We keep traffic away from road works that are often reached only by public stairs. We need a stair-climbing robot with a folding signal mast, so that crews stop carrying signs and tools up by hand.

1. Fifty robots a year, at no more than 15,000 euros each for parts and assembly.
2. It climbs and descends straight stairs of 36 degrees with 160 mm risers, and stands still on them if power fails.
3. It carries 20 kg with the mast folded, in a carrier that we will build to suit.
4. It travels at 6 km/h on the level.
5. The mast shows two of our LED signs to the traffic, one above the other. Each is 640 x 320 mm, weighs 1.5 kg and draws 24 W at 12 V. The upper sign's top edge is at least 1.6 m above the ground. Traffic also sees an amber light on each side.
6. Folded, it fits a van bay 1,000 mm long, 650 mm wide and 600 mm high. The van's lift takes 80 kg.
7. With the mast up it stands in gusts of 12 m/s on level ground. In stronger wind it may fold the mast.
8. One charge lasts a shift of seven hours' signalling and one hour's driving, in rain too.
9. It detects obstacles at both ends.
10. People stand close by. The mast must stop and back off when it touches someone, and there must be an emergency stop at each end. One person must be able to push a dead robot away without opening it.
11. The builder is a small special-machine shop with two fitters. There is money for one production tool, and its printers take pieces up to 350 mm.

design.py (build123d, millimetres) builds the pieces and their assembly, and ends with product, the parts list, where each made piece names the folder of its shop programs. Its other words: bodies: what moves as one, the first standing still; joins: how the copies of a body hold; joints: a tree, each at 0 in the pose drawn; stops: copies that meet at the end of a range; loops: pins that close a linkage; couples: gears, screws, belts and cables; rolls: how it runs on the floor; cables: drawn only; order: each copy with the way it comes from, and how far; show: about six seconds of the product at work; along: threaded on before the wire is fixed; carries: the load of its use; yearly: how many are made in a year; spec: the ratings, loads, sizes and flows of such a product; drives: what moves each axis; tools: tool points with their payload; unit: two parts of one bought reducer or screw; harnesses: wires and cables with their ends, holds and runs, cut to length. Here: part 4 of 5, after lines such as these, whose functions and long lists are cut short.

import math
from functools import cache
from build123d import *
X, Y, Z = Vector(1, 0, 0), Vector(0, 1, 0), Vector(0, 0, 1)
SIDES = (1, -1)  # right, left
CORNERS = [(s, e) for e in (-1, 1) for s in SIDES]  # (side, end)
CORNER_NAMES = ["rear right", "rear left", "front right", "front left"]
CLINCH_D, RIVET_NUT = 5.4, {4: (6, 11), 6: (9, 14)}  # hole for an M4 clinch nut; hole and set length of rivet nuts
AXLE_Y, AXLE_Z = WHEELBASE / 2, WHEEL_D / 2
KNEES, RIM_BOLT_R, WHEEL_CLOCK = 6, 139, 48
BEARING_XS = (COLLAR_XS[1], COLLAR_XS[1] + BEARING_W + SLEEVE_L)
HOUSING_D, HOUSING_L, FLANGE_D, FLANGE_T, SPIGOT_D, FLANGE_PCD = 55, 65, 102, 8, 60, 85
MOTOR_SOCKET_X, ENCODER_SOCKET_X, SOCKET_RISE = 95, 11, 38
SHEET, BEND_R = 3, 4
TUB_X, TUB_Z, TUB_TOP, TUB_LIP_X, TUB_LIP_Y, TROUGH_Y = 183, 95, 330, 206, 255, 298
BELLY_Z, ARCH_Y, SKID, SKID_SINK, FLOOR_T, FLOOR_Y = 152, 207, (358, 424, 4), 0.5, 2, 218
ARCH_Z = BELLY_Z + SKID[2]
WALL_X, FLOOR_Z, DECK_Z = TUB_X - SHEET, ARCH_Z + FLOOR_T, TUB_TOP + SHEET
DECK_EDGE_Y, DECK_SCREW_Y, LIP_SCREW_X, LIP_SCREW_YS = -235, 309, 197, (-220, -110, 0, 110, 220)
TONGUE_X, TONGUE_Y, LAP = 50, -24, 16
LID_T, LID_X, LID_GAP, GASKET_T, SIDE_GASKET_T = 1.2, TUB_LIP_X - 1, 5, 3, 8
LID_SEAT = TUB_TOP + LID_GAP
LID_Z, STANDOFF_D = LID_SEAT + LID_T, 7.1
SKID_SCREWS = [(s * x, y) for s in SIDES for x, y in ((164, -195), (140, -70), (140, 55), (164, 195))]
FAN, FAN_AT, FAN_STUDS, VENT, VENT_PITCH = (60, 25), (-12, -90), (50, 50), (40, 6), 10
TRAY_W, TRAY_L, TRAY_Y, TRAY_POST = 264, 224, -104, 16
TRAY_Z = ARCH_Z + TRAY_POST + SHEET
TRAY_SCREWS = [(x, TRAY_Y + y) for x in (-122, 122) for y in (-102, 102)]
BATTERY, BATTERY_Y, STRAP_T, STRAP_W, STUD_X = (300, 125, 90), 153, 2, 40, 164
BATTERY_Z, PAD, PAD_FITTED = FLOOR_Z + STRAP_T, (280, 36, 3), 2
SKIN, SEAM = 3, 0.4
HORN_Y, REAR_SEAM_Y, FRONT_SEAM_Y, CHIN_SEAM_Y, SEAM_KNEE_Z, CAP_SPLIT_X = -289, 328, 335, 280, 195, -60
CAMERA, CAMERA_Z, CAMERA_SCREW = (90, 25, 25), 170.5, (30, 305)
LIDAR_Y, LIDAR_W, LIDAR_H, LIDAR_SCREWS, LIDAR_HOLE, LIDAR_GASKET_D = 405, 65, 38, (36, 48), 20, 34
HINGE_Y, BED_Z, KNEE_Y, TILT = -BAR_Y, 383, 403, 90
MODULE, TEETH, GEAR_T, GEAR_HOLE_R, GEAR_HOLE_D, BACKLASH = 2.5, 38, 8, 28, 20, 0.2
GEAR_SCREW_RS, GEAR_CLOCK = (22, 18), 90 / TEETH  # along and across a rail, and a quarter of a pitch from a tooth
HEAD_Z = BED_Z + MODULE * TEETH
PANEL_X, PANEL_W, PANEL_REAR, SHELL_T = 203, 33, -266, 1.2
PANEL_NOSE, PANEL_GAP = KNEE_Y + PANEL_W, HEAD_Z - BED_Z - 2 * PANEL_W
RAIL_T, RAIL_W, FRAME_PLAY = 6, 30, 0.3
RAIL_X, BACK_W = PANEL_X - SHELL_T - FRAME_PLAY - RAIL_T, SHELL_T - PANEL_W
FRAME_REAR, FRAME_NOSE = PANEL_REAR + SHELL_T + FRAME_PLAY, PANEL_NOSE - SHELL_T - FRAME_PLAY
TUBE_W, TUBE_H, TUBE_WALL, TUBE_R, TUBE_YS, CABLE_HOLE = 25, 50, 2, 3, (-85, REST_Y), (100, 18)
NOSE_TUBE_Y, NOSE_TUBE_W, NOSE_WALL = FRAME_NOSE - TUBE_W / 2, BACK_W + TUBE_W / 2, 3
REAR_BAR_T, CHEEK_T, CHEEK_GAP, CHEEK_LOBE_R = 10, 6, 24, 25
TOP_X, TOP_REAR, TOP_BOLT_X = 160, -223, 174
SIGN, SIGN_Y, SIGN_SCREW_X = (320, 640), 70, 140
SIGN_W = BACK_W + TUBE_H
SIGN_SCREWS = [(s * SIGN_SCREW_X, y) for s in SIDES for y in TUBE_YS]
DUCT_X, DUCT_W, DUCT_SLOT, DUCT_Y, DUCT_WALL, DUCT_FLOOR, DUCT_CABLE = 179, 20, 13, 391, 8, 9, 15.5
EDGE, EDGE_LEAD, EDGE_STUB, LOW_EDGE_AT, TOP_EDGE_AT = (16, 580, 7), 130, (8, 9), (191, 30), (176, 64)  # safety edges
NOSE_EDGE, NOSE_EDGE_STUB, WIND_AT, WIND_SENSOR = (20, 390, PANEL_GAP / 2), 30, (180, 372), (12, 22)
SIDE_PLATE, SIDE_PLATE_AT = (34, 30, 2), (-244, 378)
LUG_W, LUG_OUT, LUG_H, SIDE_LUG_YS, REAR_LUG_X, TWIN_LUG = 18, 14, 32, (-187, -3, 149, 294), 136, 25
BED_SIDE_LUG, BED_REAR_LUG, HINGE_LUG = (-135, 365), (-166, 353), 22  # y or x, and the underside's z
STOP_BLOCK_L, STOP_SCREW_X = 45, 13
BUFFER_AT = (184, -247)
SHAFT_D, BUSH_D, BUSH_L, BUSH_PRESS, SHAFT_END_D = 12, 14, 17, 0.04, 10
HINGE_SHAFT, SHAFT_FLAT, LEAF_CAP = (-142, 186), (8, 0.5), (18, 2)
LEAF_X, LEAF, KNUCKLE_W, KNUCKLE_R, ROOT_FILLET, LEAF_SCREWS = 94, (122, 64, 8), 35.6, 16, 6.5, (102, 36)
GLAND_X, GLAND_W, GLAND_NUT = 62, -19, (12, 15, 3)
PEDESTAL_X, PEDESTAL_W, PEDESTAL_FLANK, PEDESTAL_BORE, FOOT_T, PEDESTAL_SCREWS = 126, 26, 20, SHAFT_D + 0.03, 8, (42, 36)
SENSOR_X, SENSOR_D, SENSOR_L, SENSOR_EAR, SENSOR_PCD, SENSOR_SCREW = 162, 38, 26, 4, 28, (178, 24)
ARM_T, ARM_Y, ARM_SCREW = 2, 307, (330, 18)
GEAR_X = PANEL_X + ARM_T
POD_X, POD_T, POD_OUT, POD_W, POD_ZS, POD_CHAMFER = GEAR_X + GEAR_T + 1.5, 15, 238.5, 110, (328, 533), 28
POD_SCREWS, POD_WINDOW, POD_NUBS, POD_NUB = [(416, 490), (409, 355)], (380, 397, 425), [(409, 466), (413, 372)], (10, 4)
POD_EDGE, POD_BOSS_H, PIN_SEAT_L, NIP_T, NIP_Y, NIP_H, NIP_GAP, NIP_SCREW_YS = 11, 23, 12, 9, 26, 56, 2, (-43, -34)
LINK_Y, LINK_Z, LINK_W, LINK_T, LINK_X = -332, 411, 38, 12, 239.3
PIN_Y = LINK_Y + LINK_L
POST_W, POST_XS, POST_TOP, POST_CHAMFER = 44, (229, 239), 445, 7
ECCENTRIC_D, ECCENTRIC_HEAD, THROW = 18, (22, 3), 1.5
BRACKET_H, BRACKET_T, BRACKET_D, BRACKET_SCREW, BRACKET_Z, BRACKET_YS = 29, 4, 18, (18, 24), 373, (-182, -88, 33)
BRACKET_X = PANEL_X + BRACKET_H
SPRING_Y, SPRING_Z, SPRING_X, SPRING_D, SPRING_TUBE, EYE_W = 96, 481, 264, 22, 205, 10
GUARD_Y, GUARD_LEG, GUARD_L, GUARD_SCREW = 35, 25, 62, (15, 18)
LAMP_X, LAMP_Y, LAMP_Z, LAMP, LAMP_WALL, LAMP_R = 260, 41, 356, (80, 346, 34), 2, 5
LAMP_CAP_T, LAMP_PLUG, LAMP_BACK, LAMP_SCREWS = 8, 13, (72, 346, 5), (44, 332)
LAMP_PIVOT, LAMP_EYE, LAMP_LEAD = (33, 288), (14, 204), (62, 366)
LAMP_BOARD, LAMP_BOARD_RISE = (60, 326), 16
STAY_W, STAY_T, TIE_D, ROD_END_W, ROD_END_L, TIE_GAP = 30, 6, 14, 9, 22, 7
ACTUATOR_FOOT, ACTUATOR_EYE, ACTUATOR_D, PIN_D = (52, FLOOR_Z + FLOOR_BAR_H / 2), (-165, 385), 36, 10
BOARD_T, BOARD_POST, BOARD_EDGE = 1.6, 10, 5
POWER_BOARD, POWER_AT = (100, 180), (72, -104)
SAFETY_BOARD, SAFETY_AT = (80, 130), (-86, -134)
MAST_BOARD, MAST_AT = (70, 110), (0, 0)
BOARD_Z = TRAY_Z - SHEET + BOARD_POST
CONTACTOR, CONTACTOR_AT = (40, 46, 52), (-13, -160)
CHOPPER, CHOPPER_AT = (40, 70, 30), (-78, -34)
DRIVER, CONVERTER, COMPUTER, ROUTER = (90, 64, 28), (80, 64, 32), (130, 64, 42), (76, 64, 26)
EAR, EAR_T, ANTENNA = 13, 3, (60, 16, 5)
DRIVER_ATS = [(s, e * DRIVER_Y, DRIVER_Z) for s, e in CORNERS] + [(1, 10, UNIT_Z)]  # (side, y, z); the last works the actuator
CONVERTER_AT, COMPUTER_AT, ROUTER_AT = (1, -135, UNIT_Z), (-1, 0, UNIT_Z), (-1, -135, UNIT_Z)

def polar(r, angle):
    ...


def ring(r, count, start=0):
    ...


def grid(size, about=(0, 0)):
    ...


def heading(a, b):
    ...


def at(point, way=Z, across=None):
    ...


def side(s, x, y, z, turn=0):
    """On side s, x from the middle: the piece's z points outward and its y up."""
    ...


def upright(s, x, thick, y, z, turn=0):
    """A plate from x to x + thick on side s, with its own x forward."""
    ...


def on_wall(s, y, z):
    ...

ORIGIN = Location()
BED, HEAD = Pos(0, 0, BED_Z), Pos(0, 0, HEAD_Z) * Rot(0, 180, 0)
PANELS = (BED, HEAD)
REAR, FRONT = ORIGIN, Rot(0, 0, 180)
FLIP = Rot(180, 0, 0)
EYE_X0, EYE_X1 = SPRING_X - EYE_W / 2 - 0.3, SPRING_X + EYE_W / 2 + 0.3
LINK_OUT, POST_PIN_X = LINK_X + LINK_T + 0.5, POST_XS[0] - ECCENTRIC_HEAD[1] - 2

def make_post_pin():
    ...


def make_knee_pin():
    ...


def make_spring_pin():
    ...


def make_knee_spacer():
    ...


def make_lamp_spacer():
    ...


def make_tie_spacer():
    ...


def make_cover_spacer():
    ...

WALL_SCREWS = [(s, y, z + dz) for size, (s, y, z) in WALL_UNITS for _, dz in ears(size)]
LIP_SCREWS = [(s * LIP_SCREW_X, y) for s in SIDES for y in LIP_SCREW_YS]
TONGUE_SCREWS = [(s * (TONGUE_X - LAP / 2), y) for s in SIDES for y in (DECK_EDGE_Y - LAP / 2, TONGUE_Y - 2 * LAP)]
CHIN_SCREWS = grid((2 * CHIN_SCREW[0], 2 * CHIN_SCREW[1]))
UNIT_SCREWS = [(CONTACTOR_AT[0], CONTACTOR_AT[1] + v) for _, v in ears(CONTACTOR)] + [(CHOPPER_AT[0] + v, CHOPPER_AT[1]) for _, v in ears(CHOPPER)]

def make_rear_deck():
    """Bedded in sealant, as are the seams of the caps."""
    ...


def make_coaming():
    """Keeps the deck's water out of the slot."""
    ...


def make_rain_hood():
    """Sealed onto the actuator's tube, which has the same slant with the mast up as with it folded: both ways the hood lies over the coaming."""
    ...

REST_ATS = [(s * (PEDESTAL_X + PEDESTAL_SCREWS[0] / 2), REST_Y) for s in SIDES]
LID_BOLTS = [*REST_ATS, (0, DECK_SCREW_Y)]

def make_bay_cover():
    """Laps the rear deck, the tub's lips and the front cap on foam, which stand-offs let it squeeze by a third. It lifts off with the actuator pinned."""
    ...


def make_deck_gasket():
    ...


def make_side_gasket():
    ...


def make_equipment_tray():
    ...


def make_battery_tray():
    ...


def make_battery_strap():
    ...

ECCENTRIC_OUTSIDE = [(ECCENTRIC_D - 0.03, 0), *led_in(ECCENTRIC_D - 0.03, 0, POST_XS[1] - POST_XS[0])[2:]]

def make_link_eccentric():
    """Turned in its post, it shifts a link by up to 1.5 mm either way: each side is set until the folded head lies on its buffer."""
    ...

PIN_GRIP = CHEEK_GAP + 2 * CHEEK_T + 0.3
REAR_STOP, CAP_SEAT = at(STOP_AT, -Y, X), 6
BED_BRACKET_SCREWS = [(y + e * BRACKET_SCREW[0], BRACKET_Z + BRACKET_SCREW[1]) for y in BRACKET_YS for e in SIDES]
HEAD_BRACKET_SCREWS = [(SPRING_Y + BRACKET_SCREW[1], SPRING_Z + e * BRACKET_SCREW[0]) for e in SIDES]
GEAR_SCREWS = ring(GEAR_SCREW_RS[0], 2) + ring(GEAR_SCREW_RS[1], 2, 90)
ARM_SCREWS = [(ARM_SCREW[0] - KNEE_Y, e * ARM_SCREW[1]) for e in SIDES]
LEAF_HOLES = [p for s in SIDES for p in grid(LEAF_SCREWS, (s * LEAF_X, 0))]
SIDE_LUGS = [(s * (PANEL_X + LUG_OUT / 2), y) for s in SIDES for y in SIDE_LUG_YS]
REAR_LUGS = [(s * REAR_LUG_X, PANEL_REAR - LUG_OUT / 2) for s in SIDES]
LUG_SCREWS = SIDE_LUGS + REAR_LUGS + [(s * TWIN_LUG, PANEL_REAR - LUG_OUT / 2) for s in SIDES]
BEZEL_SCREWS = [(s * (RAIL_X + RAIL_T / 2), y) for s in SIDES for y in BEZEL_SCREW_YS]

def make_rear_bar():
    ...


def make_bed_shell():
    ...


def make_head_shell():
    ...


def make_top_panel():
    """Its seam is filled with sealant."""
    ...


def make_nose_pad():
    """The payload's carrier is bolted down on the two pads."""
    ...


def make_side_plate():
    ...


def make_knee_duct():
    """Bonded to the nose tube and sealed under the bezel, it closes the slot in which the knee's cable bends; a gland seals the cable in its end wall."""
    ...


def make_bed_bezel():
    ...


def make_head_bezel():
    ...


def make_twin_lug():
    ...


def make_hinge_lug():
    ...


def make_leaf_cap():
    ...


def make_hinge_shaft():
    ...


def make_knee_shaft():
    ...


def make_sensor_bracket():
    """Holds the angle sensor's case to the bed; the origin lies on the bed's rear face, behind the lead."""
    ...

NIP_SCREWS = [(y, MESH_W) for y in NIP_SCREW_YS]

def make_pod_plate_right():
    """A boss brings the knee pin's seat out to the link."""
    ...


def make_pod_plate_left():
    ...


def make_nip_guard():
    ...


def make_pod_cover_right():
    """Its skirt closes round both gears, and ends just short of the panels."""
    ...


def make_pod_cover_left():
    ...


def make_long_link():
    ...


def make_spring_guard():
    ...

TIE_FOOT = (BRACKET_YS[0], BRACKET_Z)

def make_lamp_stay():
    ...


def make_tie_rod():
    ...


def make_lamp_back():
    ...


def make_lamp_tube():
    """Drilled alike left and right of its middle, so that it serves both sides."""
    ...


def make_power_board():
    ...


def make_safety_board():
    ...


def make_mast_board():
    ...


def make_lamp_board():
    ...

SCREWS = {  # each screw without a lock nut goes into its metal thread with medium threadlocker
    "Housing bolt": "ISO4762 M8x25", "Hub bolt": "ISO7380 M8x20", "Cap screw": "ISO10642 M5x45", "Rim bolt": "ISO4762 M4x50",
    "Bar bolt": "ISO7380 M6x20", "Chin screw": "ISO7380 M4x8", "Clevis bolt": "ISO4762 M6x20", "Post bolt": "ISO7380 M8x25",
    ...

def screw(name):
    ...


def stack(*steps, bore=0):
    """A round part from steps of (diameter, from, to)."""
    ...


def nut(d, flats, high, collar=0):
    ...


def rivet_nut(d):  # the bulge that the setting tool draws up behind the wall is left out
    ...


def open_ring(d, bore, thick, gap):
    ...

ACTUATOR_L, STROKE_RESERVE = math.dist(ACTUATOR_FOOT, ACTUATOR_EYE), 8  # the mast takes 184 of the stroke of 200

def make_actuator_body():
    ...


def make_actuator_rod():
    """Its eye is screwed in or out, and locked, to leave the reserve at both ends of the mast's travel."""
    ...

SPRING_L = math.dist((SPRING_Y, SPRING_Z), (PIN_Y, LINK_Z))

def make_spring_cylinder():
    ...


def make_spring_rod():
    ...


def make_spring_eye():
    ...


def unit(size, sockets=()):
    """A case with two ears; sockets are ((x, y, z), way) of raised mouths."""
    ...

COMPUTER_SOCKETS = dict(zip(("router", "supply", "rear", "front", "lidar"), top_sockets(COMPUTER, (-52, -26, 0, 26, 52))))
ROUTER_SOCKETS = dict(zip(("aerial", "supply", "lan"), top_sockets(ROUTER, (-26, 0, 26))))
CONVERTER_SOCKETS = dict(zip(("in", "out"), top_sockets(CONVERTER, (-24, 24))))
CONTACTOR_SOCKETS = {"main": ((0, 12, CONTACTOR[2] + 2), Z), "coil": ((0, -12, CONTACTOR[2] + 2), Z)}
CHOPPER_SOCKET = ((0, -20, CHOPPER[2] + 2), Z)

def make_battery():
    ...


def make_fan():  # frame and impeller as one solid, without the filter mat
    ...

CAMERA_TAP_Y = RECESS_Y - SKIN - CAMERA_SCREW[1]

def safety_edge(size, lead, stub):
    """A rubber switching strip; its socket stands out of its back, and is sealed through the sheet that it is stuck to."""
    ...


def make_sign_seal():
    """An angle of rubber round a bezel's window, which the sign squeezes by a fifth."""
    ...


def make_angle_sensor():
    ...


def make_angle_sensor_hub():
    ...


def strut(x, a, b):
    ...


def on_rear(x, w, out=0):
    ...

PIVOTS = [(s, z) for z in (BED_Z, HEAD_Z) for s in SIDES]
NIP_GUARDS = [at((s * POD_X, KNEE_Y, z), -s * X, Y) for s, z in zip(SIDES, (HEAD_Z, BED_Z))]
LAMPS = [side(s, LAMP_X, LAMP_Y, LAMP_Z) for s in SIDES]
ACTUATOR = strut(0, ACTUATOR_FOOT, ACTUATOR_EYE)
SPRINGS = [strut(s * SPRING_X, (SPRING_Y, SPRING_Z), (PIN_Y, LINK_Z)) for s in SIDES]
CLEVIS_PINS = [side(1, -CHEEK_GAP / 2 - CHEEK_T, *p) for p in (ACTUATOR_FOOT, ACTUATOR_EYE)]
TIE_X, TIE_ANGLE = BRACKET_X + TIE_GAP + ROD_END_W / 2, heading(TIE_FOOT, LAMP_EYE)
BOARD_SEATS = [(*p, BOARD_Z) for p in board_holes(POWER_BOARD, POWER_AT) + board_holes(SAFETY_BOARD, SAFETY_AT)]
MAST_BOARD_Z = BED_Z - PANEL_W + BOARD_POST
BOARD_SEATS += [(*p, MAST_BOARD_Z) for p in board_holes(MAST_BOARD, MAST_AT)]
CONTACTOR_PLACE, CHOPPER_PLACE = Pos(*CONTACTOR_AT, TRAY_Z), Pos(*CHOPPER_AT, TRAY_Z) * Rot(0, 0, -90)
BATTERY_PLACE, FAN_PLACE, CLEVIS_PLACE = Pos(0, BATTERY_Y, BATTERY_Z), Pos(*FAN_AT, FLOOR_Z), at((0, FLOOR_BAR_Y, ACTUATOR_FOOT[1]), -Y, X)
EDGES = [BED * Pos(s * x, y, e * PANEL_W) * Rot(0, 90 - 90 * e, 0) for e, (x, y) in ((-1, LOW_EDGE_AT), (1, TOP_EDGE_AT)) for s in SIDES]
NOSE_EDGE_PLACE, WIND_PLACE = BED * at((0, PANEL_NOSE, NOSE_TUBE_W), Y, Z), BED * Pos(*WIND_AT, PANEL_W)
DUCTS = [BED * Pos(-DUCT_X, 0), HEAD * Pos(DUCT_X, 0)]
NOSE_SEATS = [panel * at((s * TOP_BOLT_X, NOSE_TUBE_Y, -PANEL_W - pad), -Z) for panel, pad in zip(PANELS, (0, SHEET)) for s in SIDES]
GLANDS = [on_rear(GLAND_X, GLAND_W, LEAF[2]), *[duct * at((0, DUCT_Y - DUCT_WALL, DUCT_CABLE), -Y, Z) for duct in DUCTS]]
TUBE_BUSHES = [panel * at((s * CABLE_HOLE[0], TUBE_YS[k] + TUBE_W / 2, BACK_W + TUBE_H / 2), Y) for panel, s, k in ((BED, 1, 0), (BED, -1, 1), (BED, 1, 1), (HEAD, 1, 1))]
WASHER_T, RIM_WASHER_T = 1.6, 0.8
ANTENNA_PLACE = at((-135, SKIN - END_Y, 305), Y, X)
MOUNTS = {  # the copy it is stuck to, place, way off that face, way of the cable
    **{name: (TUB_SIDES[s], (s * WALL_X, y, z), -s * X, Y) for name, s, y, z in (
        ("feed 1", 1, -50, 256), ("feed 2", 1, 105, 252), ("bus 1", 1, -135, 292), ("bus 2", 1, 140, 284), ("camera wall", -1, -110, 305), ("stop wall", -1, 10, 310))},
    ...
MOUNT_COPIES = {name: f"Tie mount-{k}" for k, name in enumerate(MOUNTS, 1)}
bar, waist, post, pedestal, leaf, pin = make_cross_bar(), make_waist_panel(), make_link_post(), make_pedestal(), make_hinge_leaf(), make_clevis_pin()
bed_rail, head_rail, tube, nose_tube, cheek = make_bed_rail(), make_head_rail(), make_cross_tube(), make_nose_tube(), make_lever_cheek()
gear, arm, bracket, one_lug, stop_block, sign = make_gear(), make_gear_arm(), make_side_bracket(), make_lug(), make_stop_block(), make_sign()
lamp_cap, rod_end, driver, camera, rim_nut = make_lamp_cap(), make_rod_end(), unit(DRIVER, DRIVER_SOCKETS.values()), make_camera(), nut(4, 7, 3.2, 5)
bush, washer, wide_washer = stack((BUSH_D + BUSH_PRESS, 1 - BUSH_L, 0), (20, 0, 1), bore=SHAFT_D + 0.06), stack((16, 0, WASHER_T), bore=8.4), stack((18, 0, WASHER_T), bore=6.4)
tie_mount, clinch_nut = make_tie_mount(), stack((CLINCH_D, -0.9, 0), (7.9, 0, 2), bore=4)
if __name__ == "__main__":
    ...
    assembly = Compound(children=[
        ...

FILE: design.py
        *[on_wall(*p) * driver for p in DRIVER_ATS],  # Motor driver
        on_wall(*CONVERTER_AT) * unit(CONVERTER, CONVERTER_SOCKETS.values()),  # Converter-1
        on_wall(*COMPUTER_AT) * unit(COMPUTER, COMPUTER_SOCKETS.values()),  # Computer-1
        on_wall(*ROUTER_AT) * unit(ROUTER, ROUTER_SOCKETS.values()),  # Router-1
        *[on_wall(*p) * Pos(0, 0, EAR_T) * screw("Wall screw") for p in WALL_SCREWS],  # Wall screw
        *[Pos(*p, ARCH_Z) * stack((STANDOFF_D, 0, TRAY_POST), bore=4) for p in TRAY_SCREWS],  # Tray standoff
        *[Pos(*p, TUB_TOP - SHEET) * stack((STANDOFF_D, 0, SHEET + LID_GAP), bore=4) for p in LIP_SCREWS],  # Lip standoff

        *[Pos(*p, TUB_TOP) * stack((STANDOFF_D, 0, LID_GAP), bore=4) for p in TONGUE_SCREWS],  # Deck standoff
        *[Pos(*p, z) * clinch_nut for points, z in ((SKID_SCREWS, FLOOR_Z), (CHIN_SCREWS, TUB_Z + FLOOR_T)) for p in points],  # Clinch nut
        *[Pos(*p, ARCH_Z) * stack((4, 0, 35)) for p in grid(FAN_STUDS, FAN_AT)],  # Fan stud
        FAN_PLACE * make_fan(),  # Fan-1
        *[FAN_PLACE * Pos(*p, FAN[1]) * rim_nut for p in grid(FAN_STUDS)],  # Fan nut
        Pos(0, 0, TRAY_Z - SHEET) * make_equipment_tray(),  # Equipment tray-1
        *[Pos(*p, TRAY_Z) * screw("Tray screw") for p in TRAY_SCREWS],  # Tray screw
        *[Pos(*p) * Pos(0, 0, -BOARD_POST) * stack((4.2, 0, BOARD_POST), bore=3) for p in BOARD_SEATS],  # Board standoff
        Pos(*POWER_AT, BOARD_Z) * make_power_board(),  # Power board-1
        Pos(*SAFETY_AT, BOARD_Z) * make_safety_board(),  # Safety board-1
        Pos(*MAST_AT, MAST_BOARD_Z) * make_mast_board(),  # Mast board-1
        *[Pos(*p) * Pos(0, 0, BOARD_T) * screw("Board screw") for p in BOARD_SEATS],  # Board screw
        CONTACTOR_PLACE * unit(CONTACTOR, CONTACTOR_SOCKETS.values()),  # Contactor-1
        CHOPPER_PLACE * unit(CHOPPER, [CHOPPER_SOCKET]),  # Braking resistor-1
        *[Pos(*p, TRAY_Z + EAR_T) * screw("Unit screw") for p in UNIT_SCREWS],  # Unit screw
        *[Pos(s * STUD_X, BATTERY_Y, ARCH_Z) * stack((5, 0, 16)) for s in SIDES],  # Battery stud
        Pos(0, BATTERY_Y, FLOOR_Z) * make_battery_tray(),  # Battery tray-1
        BATTERY_PLACE * make_battery(),  # Battery-1
        BATTERY_PLACE * Pos(0, 0, BATTERY[2] + PAD[2] / 2) * Box(*PAD),  # Battery pad-1
        BATTERY_PLACE * make_battery_strap(),  # Battery strap-1
        *[BATTERY_PLACE * Pos(s * STUD_X, 0, STRAP_T) * nut(5, 8, 4.7, 6.2) for s in SIDES],  # Battery nut
        Pos(0, 0, TUB_TOP) * make_rear_deck(),  # Rear deck-1
        Pos(0, 0, LID_SEAT) * make_bay_cover(),  # Bay cover-1
        Pos(0, 0, LID_SEAT - GASKET_T) * make_deck_gasket(),  # Deck gasket-1
        *[Pos(0, 0, LID_SEAT - SIDE_GASKET_T * (s > 0)) * Rot(0, 90 - 90 * s, 0) * make_side_gasket() for s in SIDES],  # Side gasket
        Pos(0, FRONT_SEAM_Y + LAP / 2, LID_SEAT - GASKET_T / 2) * Box(2 * LID_X, LAP, GASKET_T),  # Nose gasket-1
        *[Pos(*p, TUB_TOP) * make_cover_spacer() for p in LID_BOLTS],  # Cover spacer
        Pos(0, 0, DECK_Z) * make_coaming(),  # Coaming-1
        ORIGIN * make_rain_hood(),  # Rain hood-1
        *[Pos(0, e * DECK_SCREW_Y, z) * screw("Deck bolt") for e, z in ((-1, DECK_Z), (1, LID_Z))],  # Deck bolt
        *[Pos(*p, LID_Z) * screw("Deck screw") for p in LIP_SCREWS + TONGUE_SCREWS],  # Deck screw
        *[Pos(*p, LID_Z) * stack((25, 0, BED_Z - PANEL_W - LID_Z), (6, -18, 0)) for p in REST_ATS],  # Bed buffer
        *[Pos(s * PEDESTAL_X, HINGE_Y, DECK_Z) * pedestal for s in SIDES],  # Pedestal
        *[Pos(*p, DECK_Z + FOOT_T) * screw("Pedestal bolt") for s in SIDES for p in grid(PEDESTAL_SCREWS, (s * PEDESTAL_X, HINGE_Y))],  # Pedestal bolt
        side(1, 0, HINGE_Y, BED_Z) * make_hinge_shaft(),  # Hinge shaft-1
        *[at((s * PEDESTAL_X, HINGE_Y, BED_Z), way) * Pos(0, 0, KNUCKLE_R - flat) * screw("Set screw") for way, flat in ((Z, SHAFT_FLAT[1]), (-Y, 0)) for s in SIDES],  # Set screw
        *[at((s * sum(POST_XS) / 2, LINK_Y, LINK_Z - THROW), e * Y) * Pos(0, 0, ECCENTRIC_OUTSIDE[0][0] / 2 + 10) * screw("Set screw") for s, e in CORNERS],  # Set screw
        ACTUATOR * make_actuator_body(),  # Actuator body-1
        ACTUATOR * make_actuator_rod(),  # Actuator rod-1
        *[place * pin for place in CLEVIS_PINS],  # Clevis pin
        *[place * Pos(0, 0, PIN_GRIP + 0.05) * open_ring(16, 8, 1, 6.9) for place in CLEVIS_PINS],  # Pin clip
        *[upright(s, RAIL_X, RAIL_T, 0, BED_Z) * bed_rail for s in SIDES],  # Bed rail
        *[HEAD * upright(-s, RAIL_X, RAIL_T, 0, 0) * head_rail for s in SIDES],  # Head rail
        *[panel * Pos(0, y, BACK_W + TUBE_H / 2) * tube for panel in PANELS for y in TUBE_YS + (TOP_REAR,) * (panel is HEAD)],  # Cross tube
        *[panel * Pos(0, NOSE_TUBE_Y, NOSE_TUBE_W) * nose_tube for panel in PANELS],  # Nose tube
        *[panel * at((s * TOP_BOLT_X, NOSE_TUBE_Y, BACK_W), -Z) * rivet_nut(6) for panel in PANELS for s in SIDES],  # Nose rivet nut
        *[panel * Pos(s * SIGN_SCREW_X, y, SIGN_W) * rivet_nut(4) for panel in PANELS for y in TUBE_YS for s in SIDES],  # Rivet nut
        *[HEAD * at((s * STOP_SCREW_X, FRAME_NOSE, NOSE_TUBE_W), Y) * rivet_nut(4) for s in SIDES],  # Rivet nut
        *[place * stack((CABLE_HOLE[1], -TUBE_W, 0), (22, 0, 1.5), (19, -TUBE_W - 1.5, -TUBE_W), bore=15) for place in TUBE_BUSHES],  # Tube bush
        BED * Pos(0, FRAME_REAR + REAR_BAR_T / 2) * make_rear_bar(),  # Rear bar-1
        *[upright(s, CHEEK_GAP / 2, CHEEK_T, 0, BED_Z) * cheek for s in SIDES],  # Lever cheek
        BED * make_bed_shell(),  # Bed shell-1
        HEAD * make_head_shell(),  # Head shell-1
        Pos(0, 0, HEAD_Z - BACK_W) * make_top_panel(),  # Top panel-1
        *[Pos(s * TOP_BOLT_X, NOSE_TUBE_Y, HEAD_Z + PANEL_W + SHEET * (s < 0)) * Rot(0, 90 - 90 * s, 0) * make_nose_pad() for s in SIDES],  # Nose pad
        *[seat * wide_washer for seat in NOSE_SEATS],  # Nose washer
        *[seat * Pos(0, 0, WASHER_T) * screw("Nose bolt") for seat in NOSE_SEATS[:2]],  # Nose bolt
        *[seat * Pos(0, 0, WASHER_T) * screw("Pad bolt") for seat in NOSE_SEATS[2:]],  # Pad bolt
        HEAD * at((0, PANEL_NOSE, NOSE_TUBE_W), Y, X) * stop_block,  # Stop block-1
        *[HEAD * at((s * STOP_SCREW_X, PANEL_NOSE + CAP_SEAT, NOSE_TUBE_W), Y) * screw("Stop screw") for s in SIDES],  # Stop screw
        *[place * safety_edge(EDGE, EDGE_LEAD, EDGE_STUB[1]) for place in EDGES],  # Safety edge
        NOSE_EDGE_PLACE * safety_edge(NOSE_EDGE, CABLE_HOLE[0], NOSE_EDGE_STUB),  # Nose safety edge-1
        WIND_PLACE * stack((WIND_SENSOR[0], -WIND_SENSOR[1], 0), (18, 0, 3)),  # Wind sensor-1
        WIND_PLACE * Pos(0, 0, -SHEET) * FLIP * nut(WIND_SENSOR[0], 17, 4),  # Sensor nut-1
        *[place * make_knee_duct() for place in DUCTS],  # Knee duct
        *[side(s, PANEL_X, *SIDE_PLATE_AT) * make_side_plate() for s in SIDES],  # Side plate
        *[panel * Pos(0, SIGN_Y, PANEL_W) * make_sign_seal() for panel in PANELS],  # Sign seal
        *[panel * Pos(0, 0, SIGN_W) * sign for panel in PANELS],  # LED sign
        *[panel * Pos(*p, PANEL_W - 3) * screw("Sign screw") for panel in PANELS for p in SIGN_SCREWS],  # Sign screw
        BED * make_bed_bezel(),  # Bed bezel-1
        *[BED * Pos(*p, PANEL_W) * screw("Bezel screw") for p in BEZEL_SCREWS],  # Bezel screw
        *[BED * Pos(s * BUFFER_AT[0], BUFFER_AT[1], PANEL_W) * stack((35, 0, PANEL_GAP), (6, -12, 0)) for s in SIDES],  # Head buffer
        *[BED * Pos(s * BUFFER_AT[0], BUFFER_AT[1], RAIL_W) * FLIP * nut(6, 10, 5.2, 7) for s in SIDES],  # Buffer nut
        HEAD * make_head_bezel(),  # Head bezel-1
        *[Pos(x, y, HEAD_Z - RAIL_W) * Rot(0, 0, math.copysign(90, x) * (abs(x) > PANEL_X)) * one_lug for x, y in SIDE_LUGS + REAR_LUGS],  # Lug
        *[Pos(s * (PANEL_X + LUG_OUT / 2), *BED_SIDE_LUG) * Rot(0, 0, 90 * s) * one_lug for s in SIDES],  # Lug
        Pos(BED_REAR_LUG[0], REAR_LUGS[0][1], BED_REAR_LUG[1]) * one_lug,  # Lug-13
        Pos(0, REAR_LUGS[0][1], BED_REAR_LUG[1]) * make_hinge_lug(),  # Hinge lug-1
        Pos(0, REAR_LUGS[0][1], HEAD_Z - RAIL_W) * make_twin_lug(),  # Twin lug-1
        *[Pos(*p, HEAD_Z - RAIL_W + LUG_H) * screw("Lug screw") for p in LUG_SCREWS],  # Lug screw
        *[on_rear(s * LEAF_X, 0) * leaf for s in SIDES],  # Hinge leaf
        *[BED * Pos(s * LEAF_X, PANEL_REAR - LEAF[2] + LEAF_CAP[0] / 2, PANEL_W) * make_leaf_cap() for s in SIDES],  # Leaf cap
        *[on_rear(*p, LEAF[2]) * screw("Leaf bolt") for p in LEAF_HOLES],  # Leaf bolt
        *[side(k, k * s * LEAF_X + KNUCKLE_W / 2, HINGE_Y, BED_Z) * bush for s in SIDES for k in SIDES],  # Leaf bush
        *[place * stack((12, -8, 0), (16.7, 0, 17), (13, 17, 22), bore=7) for place in GLANDS],  # Gland
        *[place * Pos(0, 0, -DUCT_WALL) * nut(*GLAND_NUT) for place in GLANDS[1:]],  # Gland nut
        on_rear(SENSOR_SCREW[0], 0) * make_sensor_bracket(),  # Sensor bracket-1
        *[on_rear(SENSOR_SCREW[0], e * SENSOR_SCREW[1], SENSOR_EAR) * screw("Foot screw") for e in SIDES],  # Foot screw
        side(1, SENSOR_X, HINGE_Y, BED_Z) * make_angle_sensor(),  # Angle sensor-1
        side(1, SENSOR_X, HINGE_Y, BED_Z) * make_angle_sensor_hub(),  # Angle sensor hub-1
        at((SENSOR_X - 9, HINGE_Y - SHAFT_D / 2 - 4, BED_Z), -Y) * screw("Hub screw"),  # Hub screw-1
        *[side(-1, SENSOR_EAR - SENSOR_X, HINGE_Y, BED_Z + e * SENSOR_PCD / 2) * screw("Sensor screw") for e in SIDES],  # Sensor screw
        *[upright(s, PANEL_X, ARM_T, KNEE_Y, z) * arm for s, z in PIVOTS],  # Gear arm
        *[side(s, GEAR_X, KNEE_Y + y, z + w) * screw("Arm bolt") for s, z in PIVOTS for y, w in ARM_SCREWS],  # Arm bolt
        *[side(s, GEAR_X, KNEE_Y, z, -GEAR_CLOCK) * gear for s, z in PIVOTS],  # Gear
        *[side(s, GEAR_X + GEAR_T, KNEE_Y + y, z + w) * screw("Gear screw") for s, z in PIVOTS for y, w in GEAR_SCREWS],  # Gear screw
        *[side(s, GEAR_X + GEAR_T, KNEE_Y, z) * bush for s, z in PIVOTS],  # Knee bush
        *[side(1, 0, KNEE_Y, z) * make_knee_shaft() for z in (BED_Z, HEAD_Z)],  # Knee shaft
        side(1, POD_X, KNEE_Y, BED_Z) * make_pod_plate_right(),  # Pod plate right-1
        side(-1, POD_X, KNEE_Y, BED_Z) * make_pod_plate_left(),  # Pod plate left-1
        *[place * make_nip_guard() for place in NIP_GUARDS],  # Nip guard
        *[place * Pos(*p, NIP_T - SKIN) * screw("Nip screw") for place in NIP_GUARDS for p in NIP_SCREWS],  # Nip screw
        *[side(s, POD_X + POD_T, KNEE_Y, z) * wide_washer for s, z in PIVOTS],  # Shaft washer
        *[side(s, POD_X + POD_T + WASHER_T, KNEE_Y, z) * screw("Shaft bolt") for s, z in PIVOTS],  # Shaft bolt
        side(1, POD_X, KNEE_Y, BED_Z) * make_pod_cover_right(),  # Pod cover right-1
        side(-1, POD_X, KNEE_Y, BED_Z) * make_pod_cover_left(),  # Pod cover left-1
        *[side(s, POD_OUT - SKIN, *p) * screw("Pod screw") for s in SIDES for p in POD_SCREWS],  # Pod screw
        *[upright(s, LINK_X, LINK_T, LINK_Y, LINK_Z) * make_long_link() for s in SIDES],  # Long link
        *[side(s, LINK_X, y, LINK_Z) * stack((BUSH_D + BUSH_PRESS, 0, LINK_T), bore=SHAFT_D + 0.04) for s in SIDES for y in (LINK_Y, PIN_Y)],  # Link bush
        *[side(s, POST_XS[0], LINK_Y, LINK_Z - THROW) * make_link_eccentric() for s in SIDES],  # Link eccentric
        *[side(s, POST_PIN_X, LINK_Y, LINK_Z) * make_post_pin() for s in SIDES],  # Post pin
        *[side(-s, -POST_PIN_X, LINK_Y, LINK_Z) * screw("Link bolt") for s in SIDES],  # Link bolt
        *[side(s, LINK_OUT, LINK_Y, LINK_Z) * washer for s in SIDES],  # Link washer
        *[side(s, LINK_OUT + WASHER_T, LINK_Y, LINK_Z) * nut(8, 13, 6.8, 9.2) for s in SIDES],  # Link nut
        *[side(s, POD_X + POD_BOSS_H, PIN_Y, LINK_Z) * make_knee_pin() for s in SIDES],  # Knee pin
        *[side(s, LINK_OUT, PIN_Y, LINK_Z) * make_knee_spacer() for s in SIDES],  # Knee spacer
        *[side(s, EYE_X1, PIN_Y, LINK_Z) * washer for s in SIDES],  # Knee washer
        *[side(s, EYE_X1 + WASHER_T, PIN_Y, LINK_Z) * screw("Knee bolt") for s in SIDES],  # Knee bolt
        *[side(s, PANEL_X, y, BRACKET_Z) * bracket for s in SIDES for y in BRACKET_YS],  # Side bracket
        *[side(s, PANEL_X, SPRING_Y, SPRING_Z, -90 * s) * bracket for s in SIDES],  # Side bracket
        *[side(s, PANEL_X + BRACKET_T, *p) * screw("Bracket screw") for row in (BED_BRACKET_SCREWS, HEAD_BRACKET_SCREWS) for s in SIDES for p in row],  # Bracket screw
        *[side(s, BRACKET_X, SPRING_Y, SPRING_Z) * make_spring_pin() for s in SIDES],  # Spring pin
        *[side(s, EYE_X1, SPRING_Y, SPRING_Z) * wide_washer for s in SIDES],  # Eye washer
        *[side(s, EYE_X1 + WASHER_T, SPRING_Y, SPRING_Z) * screw("Spring bolt") for s in SIDES],  # Spring bolt
        *[place * make_spring_cylinder() for place in SPRINGS],  # Gas spring cylinder
        *[place * make_spring_rod() for place in SPRINGS],  # Gas spring rod
        *[place * make_spring_eye() for place in SPRINGS],  # Gas spring eye
        *[Pos(s * PANEL_X, GUARD_Y, HEAD_Z) * Rot(0, 90 - 90 * s, 0) * make_spring_guard() for s in SIDES],  # Spring guard
        *[side(s, PANEL_X + SHEET, GUARD_Y + GUARD_SCREW[0], HEAD_Z + e * GUARD_SCREW[1]) * screw("Guard screw") for s in SIDES for e in SIDES],  # Guard screw
        *[upright(s, BRACKET_X, STAY_T, *LAMP_PIVOT) * make_lamp_stay() for s in SIDES],  # Lamp stay
        *[side(s, BRACKET_X + STAY_T, y, BRACKET_Z) * screw("Stay bolt") for s in SIDES for y in BRACKET_YS[1:]],  # Stay bolt
        *[side(s, BRACKET_X + STAY_T, *LAMP_PIVOT) * make_lamp_spacer() for s in SIDES],  # Lamp spacer
        *[side(-s, -BRACKET_X, *LAMP_PIVOT) * screw("Lamp bolt") for s in SIDES],  # Lamp bolt
        *[strut(s * TIE_X, TIE_FOOT, LAMP_EYE) * Pos(0, 0, ROD_END_L) * make_tie_rod() for s in SIDES],  # Tie rod
        *[side(1, s * TIE_X, *p, TIE_ANGLE + turn) * rod_end for s in SIDES for p, turn in ((TIE_FOOT, 0), (LAMP_EYE, 180))],  # Rod end
        *[side(s, x, *p) * make_tie_spacer() for s in SIDES for p, x in ((TIE_FOOT, BRACKET_X), (LAMP_EYE, TIE_X + ROD_END_W / 2))],  # Tie spacer
        *[side(s, TIE_X + ROD_END_W / 2, *TIE_FOOT) * screw("Tie bolt") for s in SIDES],  # Tie bolt
        *[side(-s, ROD_END_W / 2 - TIE_X, *LAMP_EYE) * screw("Eye bolt") for s in SIDES],  # Eye bolt
        *[upright(s, LAMP_X - LAMP_BACK[2], LAMP_BACK[2], LAMP_Y, LAMP_Z) * make_lamp_back() for s in SIDES],  # Lamp back
        *[lamp * Pos(0, 0, LAMP[2] / 2) * make_lamp_tube() for lamp in LAMPS],  # Lamp tube
        *[lamp * Pos(0, 0, LAMP_BOARD_RISE) * make_lamp_board() for lamp in LAMPS],  # Lamp board
        *[lamp * end * Pos(0, LAMP[1] / 2, LAMP[2] / 2) * Rot(90, 0, 0) * lamp_cap for lamp in LAMPS for end in (REAR, FRONT)],  # Lamp cap
        *[lamp * at((*p, -LAMP_BACK[2]), -Z) * screw("Lamp screw") for lamp in LAMPS for p in grid(LAMP_SCREWS)],  # Lamp screw
        *[side(k * s, k * x, *LAMP_LEAD) * stack((9.4, -7, 0), (12, 0, 1.5), bore=5.5) for k, x in ((1, PANEL_X), (-1, LAMP_X - LAMP_BACK[2])) for s in SIDES],  # Lead bush
        ANTENNA_PLACE * Pos(0, 0, ANTENNA[2] / 2) * Box(*ANTENNA),  # Antenna-1
        *[at(point, off, way) * tie_mount for _, point, off, way in MOUNTS.values()],  # Tie mount
    ])


# ---------------------------------------------------------------- The product
def of(name, count=1, k=0, skip=0):
    """The k-th set of count copies of a piece."""
    return [f"{name}-{skip + k * count + i + 1}" for i in range(count)]


def put(copies, way=None, travel=40):
    return {"put": [copies] if isinstance(copies, str) else copies, **({"from": list(way), "travel": travel} if way else {})}


def group(name, steps, way, travel):
    return [{"group": name, "steps": steps}, put("@" + name, way, travel)]


def put_by(copies, *moves):
    return {**put(copies), "path": [list(move) for move in moves]}


def outward(place):
    return place.z_axis.direction


def tapped(d, pitch, start, way, depth, male=False):
    return {"male": male, "d": d, "pitch": pitch, "from": list(start), "to": list(Vector(start) + way * depth)}


def bought(name, grams, finish, material, *threads):
    return {"bought": name, "grams": grams, "finish": finish, "material": material, **({"threads": list(threads)} if threads else {})}


AL, AL_SHEET, INOX = "aluminium 6061-T6", "aluminium 5052-H32", "stainless steel 303"
WHITE, WHITE_PLASTIC, BLACK, AMBER = "#f2f1ec paint", "#f2f1ec plastic", "#1d1b1c paint", "#ffc845 plastic"
MADE = {
    ("rubber NR", "black rubber"): ["Tyre"], ("foam", "black rubber"): ["Deck gasket", "Side gasket"],
    (AL, BLACK): ["Hub", "Frame disc", "Hub link", "Rim link", "Bearing housing", "Link post", "Pedestal", "Hinge leaf", "Pod plate right", "Pod plate left",
                  "Side bracket", "Spring guard", "Tie rod", "Gear arm", "Long link", "Lamp stay", "Leaf cap", "Side plate"],
    (AL, "aluminium"): ["Rear brace", "Front brace", "Cross bar", "Floor bar", "Actuator clevis", "Bed rail", "Head rail", "Cross tube", "Nose tube", "Rear bar", "Lever cheek", "Lamp back", "Lamp spacer", "Tie spacer",
                        "Cover spacer", "Frame pin"],
    (AL_SHEET, "aluminium"): ["Tub side right", "Tub side left", "Floor", "Equipment tray", "Battery tray", "Battery strap"],
    (AL_SHEET, WHITE): ["Rear deck", "Bay cover", "Lidar plate", "Bed shell", "Head shell", "Top panel", "Bed bezel", "Head bezel", "Nose pad"],
    ("alloy steel 42CrMo4", "blackened steel"): ["Axle"],
    (INOX, "stainless steel"): ["Axle sleeve", "Spring pin", "Link eccentric"], ("stainless steel 304", "stainless steel"): ["Rim sleeve"],
    ("alloy steel 42CrMo4", "nickel"): ["Post pin", "Knee pin", "Clevis pin", "Hinge shaft", "Knee shaft"],  # quenched and tempered bar
    ("steel C45", "zinc steel"): ["Gear"],
    ("ASA", WHITE_PLASTIC): ["Rear cap", "Rear corner", "Front cap", "Front corner", "Rear fender right", "Rear fender left", "Front fender right", "Front fender left",
                             "Waist panel", "Pod cover right", "Pod cover left", "Lug", "Twin lug", "Hinge lug", "Stop block", "Sensor bracket", "Nip guard", "Coaming", "Rain hood", "Knee duct"],
    ("PP", WHITE_PLASTIC): ["Skid"], ("acetal (POM)", "black plastic"): ["Hub cap", "Knee spacer"], ("acrylic", AMBER): ["Lamp tube"], ("PETG", "#ffd9a0 plastic"): ["Lamp cap"],
    ("FR4", "green plastic"): ["Power board", "Safety board", "Mast board", "Lamp board"],
}
GEARMOTOR = "planetary gearbox 30:1 with hollow hexagon output 17, brushless motor 48 V 400 W 3200 rpm, spring brake 2 N m with release lever, and encoder"
SCREW_JACK = "ball screw linear actuator 48 V 4 kN, 5 kN peak, stroke 200 between its own end stops, 30 mm/s, IP66, with rod eye adjustable by 3 either way, brake, hand drive, encoder and adjustable limit switches"
GAS_SPRING, ANGLE_SENSOR = "gas spring 10/22, 150 N, stroke 110, eyes 12", "hollow-shaft absolute encoder 38 mm, 5 V, analogue output"
PIECES = {
    **{name: {"folder": name.lower().replace(" ", "_"), "material": material, "finish": finish} for (material, finish), names in MADE.items() for name in names},
    **{name: {"bought": size} for name, size in SCREWS.items()},
    **{name: {"bought": SCREWS[name], "finish": "blackened steel"} for name in ("Lug screw", "Leaf bolt", "Cap screw", "Set screw", "Guard screw", "Knee bolt", "Pad bolt")},
    **{name: {"bought": size} for name, size in {
        "Bearing outer ring": "BEARING 6204", "Bearing inner ring": "BEARING 6204", "Rim nut": "ISO10511 M4", "Rim washer": "ISO7089 M4", "Battery nut": "ISO7040 M5", "Link nut": "ISO7040 M8",
        "Link washer": "ISO7089 M8", "Knee washer": "ISO7089 M8", "Tray standoff": "STANDOFF M4x16", "Board standoff": "STANDOFF M3x10", "Battery stud": "STUD M5x16",
        "Lip standoff": "STANDOFF M4x8", "Deck standoff": "STANDOFF M4x5", "Fan stud": "STUD M4x35", "Fan nut": "ISO10511 M4",
        "Clinch nut": "CLINCH M4", "Buffer nut": "ISO7040 M6", "Pin clip": "DIN6799 8", "Gland": "GLAND M12", "Post dowel": "ISO2338 10x24"}.items()},
    "Gearbox case": bought(GEARMOTOR, 650, "aluminium", "steel", *[tapped(8, 1.25, (*p, 0), -Z, 10) for p in ring(FLANGE_PCD / 2, 4, 45)]),
    "Gearbox carrier": bought(GEARMOTOR, 350, "steel", "steel"), "Motor stator": bought(GEARMOTOR, 820, "black paint", "aluminium"),
    "Motor rotor": bought(GEARMOTOR, 350, "steel", "steel"), "Motor brake": bought(GEARMOTOR, 280, "zinc steel", "steel"),
    "Motor encoder": bought(GEARMOTOR, 40, "black plastic", "PBT"),
    "Circlip": bought("circlip DIN 472 47x1.75", 7, "blackened steel", "spring steel"),
    "Lip seal": bought("shaft seal DIN 3760 A 25x35x7", 6, "black rubber", "rubber NBR"),
    "Frame bush": bought("flanged polymer plain bearing 10x12x6", 0.45, "black plastic", "PA6"), "Rim bush": bought("polymer plain bearing 6x7x5", 0.1, "black plastic", "PA6"),
    "Hub washer": bought("shaft end washer 8.4x30x2.5", 13, "zinc steel", "steel"),
    "Nose washer": bought("wide washer ISO 7093 6.4x18, black", 3, "blackened steel", "stainless steel"),
    "Tyre washer": bought("wide washer ISO 7093 4.3x12, black", 0.8, "blackened steel", "stainless steel"),
    "Shaft washer": bought("wide washer ISO 7093 6.4x18, A2", 3, "stainless steel", "stainless steel"),
    "Eye washer": bought("wide washer ISO 7093 6.4x18, A4", 3, "stainless steel", "stainless steel"),
    "Leaf bush": bought("flanged polymer plain bearing 12x14x17, for high loads", 1, "black plastic", "PA6"),
    "Knee bush": bought("flanged polymer plain bearing 12x14x17", 1, "black plastic", "PA6"),
    "Link bush": bought("wrapped plain bearing 12x14x10, PTFE lined", 2, "bronze", "bronze"),
    "Rod end": bought("rod end M6 male with lock nut, bore 6", 16, "blackened steel", "steel", tapped(6, 1, (ROD_END_L, 0, 0), X, 14, True)),
    # Both kinds of buffer are drawn as the folded mast squeezes them, by about 1 mm
    "Bed buffer": bought("rubber buffer 25x15 with stud M6x18", 18, "black rubber", "rubber NR", tapped(6, 1, (0, 0, 0), -Z, 18, True)),
    "Head buffer": bought("soft cellular buffer 35x30 with stud M6", 24, "black rubber", "rubber NR", tapped(6, 1, (0, 0, 0), -Z, 12, True)),
    "Mast socket": bought("panel socket M12 power, 4 poles 12 A, with leads and seal, IP67", 18, "nickel", "brass", tapped(16, 1.5, (0, 0, 0), -Z, 10, True), tapped(12, 1, (0, 0, 2), Z, 8, True)),
    "Socket nut": bought("panel nut M16x1.5", 3, "nickel", "brass", tapped(16, 1.5, (0, 0, 0), Z, 3)),
    "Gland nut": bought("gland lock nut M12x1.5", 2, "nickel", "brass", tapped(12, 1.5, (0, 0, 0), Z, GLAND_NUT[2])),
    "Mast plug": bought("angled plug M12 power, 4 poles 12 A, IP67", 20, "black plastic", "PA6", tapped(12, 1, (0, 0, 2), Z, 8)),
    "Splash mat": bought("open-cell filter mat 200x56x10", 3, "black rubber", "foam"),
    "Sign seal": bought("self-adhesive EPDM angle profile 6.5x5, as a frame 640x320", 35, "black rubber", "rubber EPDM"),
    "Safety edge": bought("self-adhesive miniature safety edge 16x7, 580 long, 8k2 end resistor, IP67", 40, "black rubber", "rubber EPDM"),
    "Nose safety edge": bought("self-adhesive safety edge 20x14.5, 390 long, 8k2 end resistor, IP67", 60, "black rubber", "rubber EPDM"),

    "Wind sensor": bought("panel-mount differential pressure sensor M12, 250 Pa either way, 3.3 V, analogue output, membrane port IP67", 15, WHITE_PLASTIC, "PBT", tapped(12, 1, (0, 0, 0), -Z, 12, True)),
    "Sensor nut": bought("panel nut M12x1", 1, "black plastic", "PA6", tapped(12, 1, (0, 0, 0), Z, 4)),
    "Release handle": bought("key-locked, twist-to-hold pull handle 22 mm with two Bowden cables and an NC contact, stroke 25, IP65", 160, "black plastic", "PA6", tapped(22, 1, (0, 0, 0), -Z, 12, True)),
    "Lead bush": bought("ribbed push-in cable bush for a 9 hole, bore 5.5", 0.5, "black rubber", "rubber EPDM"),
    "Tube bush": bought("snap-in cable sleeve for an 18 hole, 25 long, bore 15", 3, "black rubber", "rubber EPDM"),
    "Bar pin": bought("slotted spring pin ISO 8752 6x22", 3, "blackened steel", "spring steel"),
    "Nose gasket": bought("self-adhesive EPDM foam strip 410x16x3", 3, "black rubber", "foam"),
    "Lidar gasket": bought("self-adhesive EPDM foam ring 20x34x8", 1, "black rubber", "foam"),  # drawn as the lidar squeezes it, to 5.5
    "Fan": bought("axial fan 60x25 with filter mat, 12 V 3 W, IP68", 75, "black plastic", "PBT"),
    "Battery pad": bought("self-adhesive EPDM foam strip 280x36x3", 4, "black rubber", "foam"),
    **{name: bought(f"flush rivet nut M{d} for a {RIVET_NUT[d][0]} hole", grams, "stainless steel", "stainless steel", tapped(d, pitch, (0, 0, -d), -Z, RIVET_NUT[d][1] - d))
       for name, d, pitch, grams in (("Rivet nut", 4, 0.7, 1.3), ("Nose rivet nut", 6, 1, 3.6))},
    "Tie mount": bought("self-adhesive cable tie mount 19x19", 0.8, "black plastic", "PA6"),
    "Antenna": bought("self-adhesive LTE antenna 60x16 with lead", 10, "black plastic", "ABS"),
    "Actuator body": bought(SCREW_JACK, 1900, "dark grey paint", "aluminium"), "Actuator rod": bought(SCREW_JACK, 450, "chrome", "stainless steel"),
    "Gas spring cylinder": bought(GAS_SPRING, 170, BLACK, "steel"), "Gas spring rod": bought(GAS_SPRING, 100, "chrome", "steel"),
    "Gas spring eye": bought(GAS_SPRING, 20, "black plastic", "PA6"),
    "Angle sensor": bought(ANGLE_SENSOR, 60, "aluminium", "aluminium", *[tapped(3, 0.5, (0, e * SENSOR_PCD / 2, 0), Z, 6) for e in SIDES]),
    "Angle sensor hub": bought(ANGLE_SENSOR, 15, "steel", "steel", tapped(4, 0.7, (-9, 0, -9), X, 3)),
    "LED sign": bought("outdoor LED matrix sign 640x320, 12 V 24 W, CAN, front service", 1500, "#2a1c10 plastic", "PC"),
    "Tail light": bought("self-adhesive LED light bar 300x12, 12 V 2 W", 20, "#ffb070 plastic", "PC"),
    "Stop button": bought("emergency stop button 22 mm, latching, twist release, two positive-opening NC contacts, 24 V 3 A, IP65", 45, "#c0281e plastic", "PA6", tapped(22, 1, (0, 0, 0), -Z, 12, True)),
    "Charge socket": bought("charge socket 22 mm with cap and break contact, 60 V 10 A, IP67", 30, "black plastic", "PA6", tapped(22, 1, (0, 0, 0), -Z, 12, True)),
    "Panel nut": bought("panel nut M22x1", 3, "black plastic", "PA6", tapped(22, 1, (0, 0, 0), Z, 4)),
    "Isolator": bought("two-pole battery isolator switch 60 V 50 A, IP65", 90, "#c0281e plastic", "PA6", tapped(32, 1.5, (0, 0, 0), -Z, 12, True)),
    "Isolator nut": bought("panel nut M32x1.5", 5, "black plastic", "PA6", tapped(32, 1.5, (0, 0, 0), Z, 5)),
    "Ultrasonic sensor": bought("ultrasonic range sensor 19 mm in a snap-in rubber sleeve, 5 V, 3.3 V pulse output", 15, WHITE_PLASTIC, "ABS"),
    "Depth camera": bought("stereo depth camera 90x25x25, USB-C", 75, "dark grey paint", "aluminium", *[tapped(3, 0.5, (s * CAMERA_SCREW[0], CAMERA_TAP_Y, CAMERA[2] / 2), -Z, 5) for s in SIDES]),
    "Lidar": bought("3D lidar 360 degrees, 65x65x60, 12 V 7 W, Ethernet", 265, "dark grey paint", "aluminium", *[tapped(3, 0.5, (*p, 0), -Z, 6) for p in grid(LIDAR_SCREWS)]),
    "Motor driver": bought("brushless servo driver 48 V 15 A, 30 A peak, CAN with switched terminator, safe-stop and limit inputs, brake output with holding current", 190, "dark grey paint", "aluminium"),
    "Converter": bought("DC-DC converter 48 V to 12 V 10 A, common ground, current-limited", 280, "aluminium", "aluminium"),
    "Computer": bought("fanless embedded computer 12 V 25 W, CAN, USB, Ethernet, powered lidar port", 520, "black paint", "aluminium"),
    "Router": bought("LTE and Wi-Fi router 12 V 5 W", 130, "#27508c paint", "aluminium"),
    "Contactor": bought("DC contactor 60 V 50 A, coil 12 V 3 W", 150, "black plastic", "PBT"),
    "Braking resistor": bought("braking chopper 57 V with resistor 10 ohm, 50 W", 160, "aluminium", "aluminium"),
    "Battery": bought("lithium-ion battery 48 V 25 Ah with protection board, fuse, thermistor and a separate charge port with fuse 7.5 A and blocking diode", 5900, "#27508c plastic", "ABS V0"),
}

WHEEL_SET = {"Tyre": 1, "Hub": 1, "Hub cap": 1, "Hub washer": 1, "Hub bolt": 1, "Frame disc": 1, "Axle": 1, "Gearbox carrier": 1, "Axle sleeve": 2, "Bearing inner ring": 2,
             "Frame bush": 4 * KNEES, "Frame pin": 2 * KNEES, "Rim bush": KNEES, "Rim sleeve": KNEES, "Rim washer": KNEES, "Tyre washer": KNEES,
             "Cap screw": KNEES, "Hub link": KNEES, "Rim link": KNEES, "Rim bolt": KNEES, "Rim nut": KNEES, "Knee screw": 2 * KNEES}
PANEL_SET = {"Nose tube": 1, "Nose washer": 2, "Knee duct": 1, "Gland nut": 1, "Sign seal": 1, "LED sign": 1, "Sign screw": 4, "Gear arm": 2, "Arm bolt": 4, "Gear": 2,
             "Gear screw": 8, "Knee bush": 2, "Cross tube": 2, "Nose rivet nut": 2, "Rivet nut": 4}
BED_SET = {"Bed rail": 2, "Rear bar": 1, "Lever cheek": 2, "Bed shell": 1, "Bed bezel": 1, "Bezel screw": 6, "Head buffer": 2, "Hinge leaf": 2, "Leaf bolt": 8, "Leaf bush": 4,
           "Gland": 2, "Sensor bracket": 1, "Foot screw": 2, "Angle sensor": 1, "Sensor screw": 2, "Mast board": 1, "Side bracket": 6, "Bracket screw": 12, "Lamp stay": 2,
           "Stay bolt": 4, "Lamp spacer": 2, "Lamp bolt": 2, "Tie rod": 2, "Rod end": 4, "Tie spacer": 4, "Tie bolt": 2, "Eye bolt": 2, "Lamp back": 2, "Lamp tube": 2,
           "Lamp board": 2, "Lamp cap": 4, "Lamp screw": 8, "Lead bush": 4, "Tube bush": 3, "Buffer nut": 2, "Hinge lug": 1, "Leaf cap": 2, "Nose bolt": 2, "Side plate": 2,
           "Safety edge": 4, "Nose safety edge": 1, "Wind sensor": 1, "Sensor nut": 1}
HEAD_SET = {"Head rail": 2, "Head shell": 1, "Top panel": 1, "Head bezel": 1, "Lug": 10, "Twin lug": 1, "Lug screw": 12, "Spring pin": 2, "Eye washer": 2, "Spring bolt": 2,
            "Spring guard": 2, "Guard screw": 4, "Nose pad": 2, "Pad bolt": 2, "Stop block": 1, "Stop screw": 2}
POD_SET = {"Pod plate right": 1, "Pod plate left": 1, "Knee shaft": 2, "Shaft washer": 4, "Shaft bolt": 4, "Pod cover right": 1, "Pod cover left": 1, "Pod screw": 4, "Knee pin": 2, "Knee spacer": 2,
           "Knee washer": 2, "Knee bolt": 2, "Nip guard": 2, "Nip screw": 4}
HANDS = ["right", "left"]


def copies(counts, k=0):
    return [copy for name, count in counts.items() for copy in of(name, count, k)]


def mounts_on(*hosts):
    return [MOUNT_COPIES[name] for name, (host, *_) in MOUNTS.items() if host in hosts]


BODIES = {
    "chassis": ["Floor-1"],
    **{f"{name} wheel": copies(WHEEL_SET, k) for k, name in enumerate(CORNER_NAMES)},
    **{f"{name} rotor": of("Motor rotor", 1, k) for k, name in enumerate(CORNER_NAMES)},
    "bed": copies(BED_SET) + copies(PANEL_SET) + of("Lug", 3, skip=10) + of("Board standoff", 6, 2) + of("Board screw", 6, 2) + ["Clevis pin-2", "Pin clip-2"] + mounts_on("Bed shell-1"),
    "pods": copies(POD_SET),
    "head": copies(HEAD_SET) + copies(PANEL_SET, 1) + of("Side bracket", 2, 3) + of("Bracket screw", 4, 3) + of("Rivet nut", 2, skip=8) + ["Cross tube-5", "Tube bush-4", "Gland-3"] + mounts_on("LED sign-2"),
    "actuator": ["Actuator body-1", "Rain hood-1"], "actuator rod": ["Actuator rod-1"],
    **{f"{hand} link": copies({"Long link": 1, "Link bush": 2}, k) for k, hand in enumerate(HANDS)},
    **{f"{hand} spring": of("Gas spring cylinder", 1, k) for k, hand in enumerate(HANDS)},
    **{f"{hand} spring rod": copies({"Gas spring rod": 1, "Gas spring eye": 1}, k) for k, hand in enumerate(HANDS)},
}


def hinge(name, on, moves, point, span=None):
    return {"name": name, "type": "hinge", "on": on, "moves": moves, "at": list(point), "axis": [1, 0, 0], **({"range": span} if span else {})}


def slide(name, on, moves, place, travel):
    return {"name": name, "type": "slide", "on": on, "moves": moves, "at": list(place.position), "axis": list(outward(place)), "range": [0, travel]}


def swung(point, centre, angle):
    y, z = polar(math.dist(point, centre), heading(centre, point) + angle)
    return centre[0] + y, centre[1] + z


STROKE = math.dist(ACTUATOR_FOOT, swung(ACTUATOR_EYE, (HINGE_Y, BED_Z), TILT)) - ACTUATOR_L
SPRING_STROKE = math.dist((PIN_Y, LINK_Z), swung((SPRING_Y, SPRING_Z), (KNEE_Y, HEAD_Z), -TILT)) - SPRING_L
JOINTS = [
    *[hinge(f"{name} {part}", "chassis", f"{name} {part}", (s * x, e * AXLE_Y, AXLE_Z))
      for name, (s, e) in zip(CORNER_NAMES, CORNERS) for part, x in (("wheel", BEARING_XS[1]), ("rotor", MOTOR_SOCKET_X))],
    hinge("tilt", "chassis", "bed", (0, HINGE_Y, BED_Z), [0, TILT]),
    hinge("knee", "bed", "pods", (0, KNEE_Y, BED_Z), [-TILT, 0]),
    hinge("unfold", "pods", "head", (0, KNEE_Y, HEAD_Z), [-TILT, 0]),
    hinge("actuator swing", "chassis", "actuator", (0, *ACTUATOR_FOOT), [-6, 1]),
    slide("stroke", "actuator", "actuator rod", ACTUATOR, STROKE),
]
LOOPS = [{"between": ["actuator rod", "bed"], "at": [0, *ACTUATOR_EYE], "axis": [1, 0, 0]}]
for hand, s, place in zip(HANDS, SIDES, SPRINGS):
    JOINTS += [hinge(f"{hand} link", "chassis", f"{hand} link", (s * LINK_X, LINK_Y, LINK_Z), [0, TILT]),
               hinge(f"{hand} spring swing", "head", f"{hand} spring", (s * SPRING_X, SPRING_Y, SPRING_Z), [-1, 12]),
               slide(f"{hand} spring stroke", f"{hand} spring", f"{hand} spring rod", place, SPRING_STROKE)]
    LOOPS += [{"between": [f"{hand} {part}", "pods"], "at": [s * x, PIN_Y, LINK_Z], "axis": [1, 0, 0]} for part, x in (("link", LINK_X), ("spring rod", SPRING_X))]

FLOOR_STUDS = of("Tray standoff", 4) + of("Battery stud", 2) + of("Fan stud", 4)
LID_FITTINGS = [["Deck gasket-1", "Nose gasket-1", *of("Cover spacer", 3)], of("Side gasket", 2)]
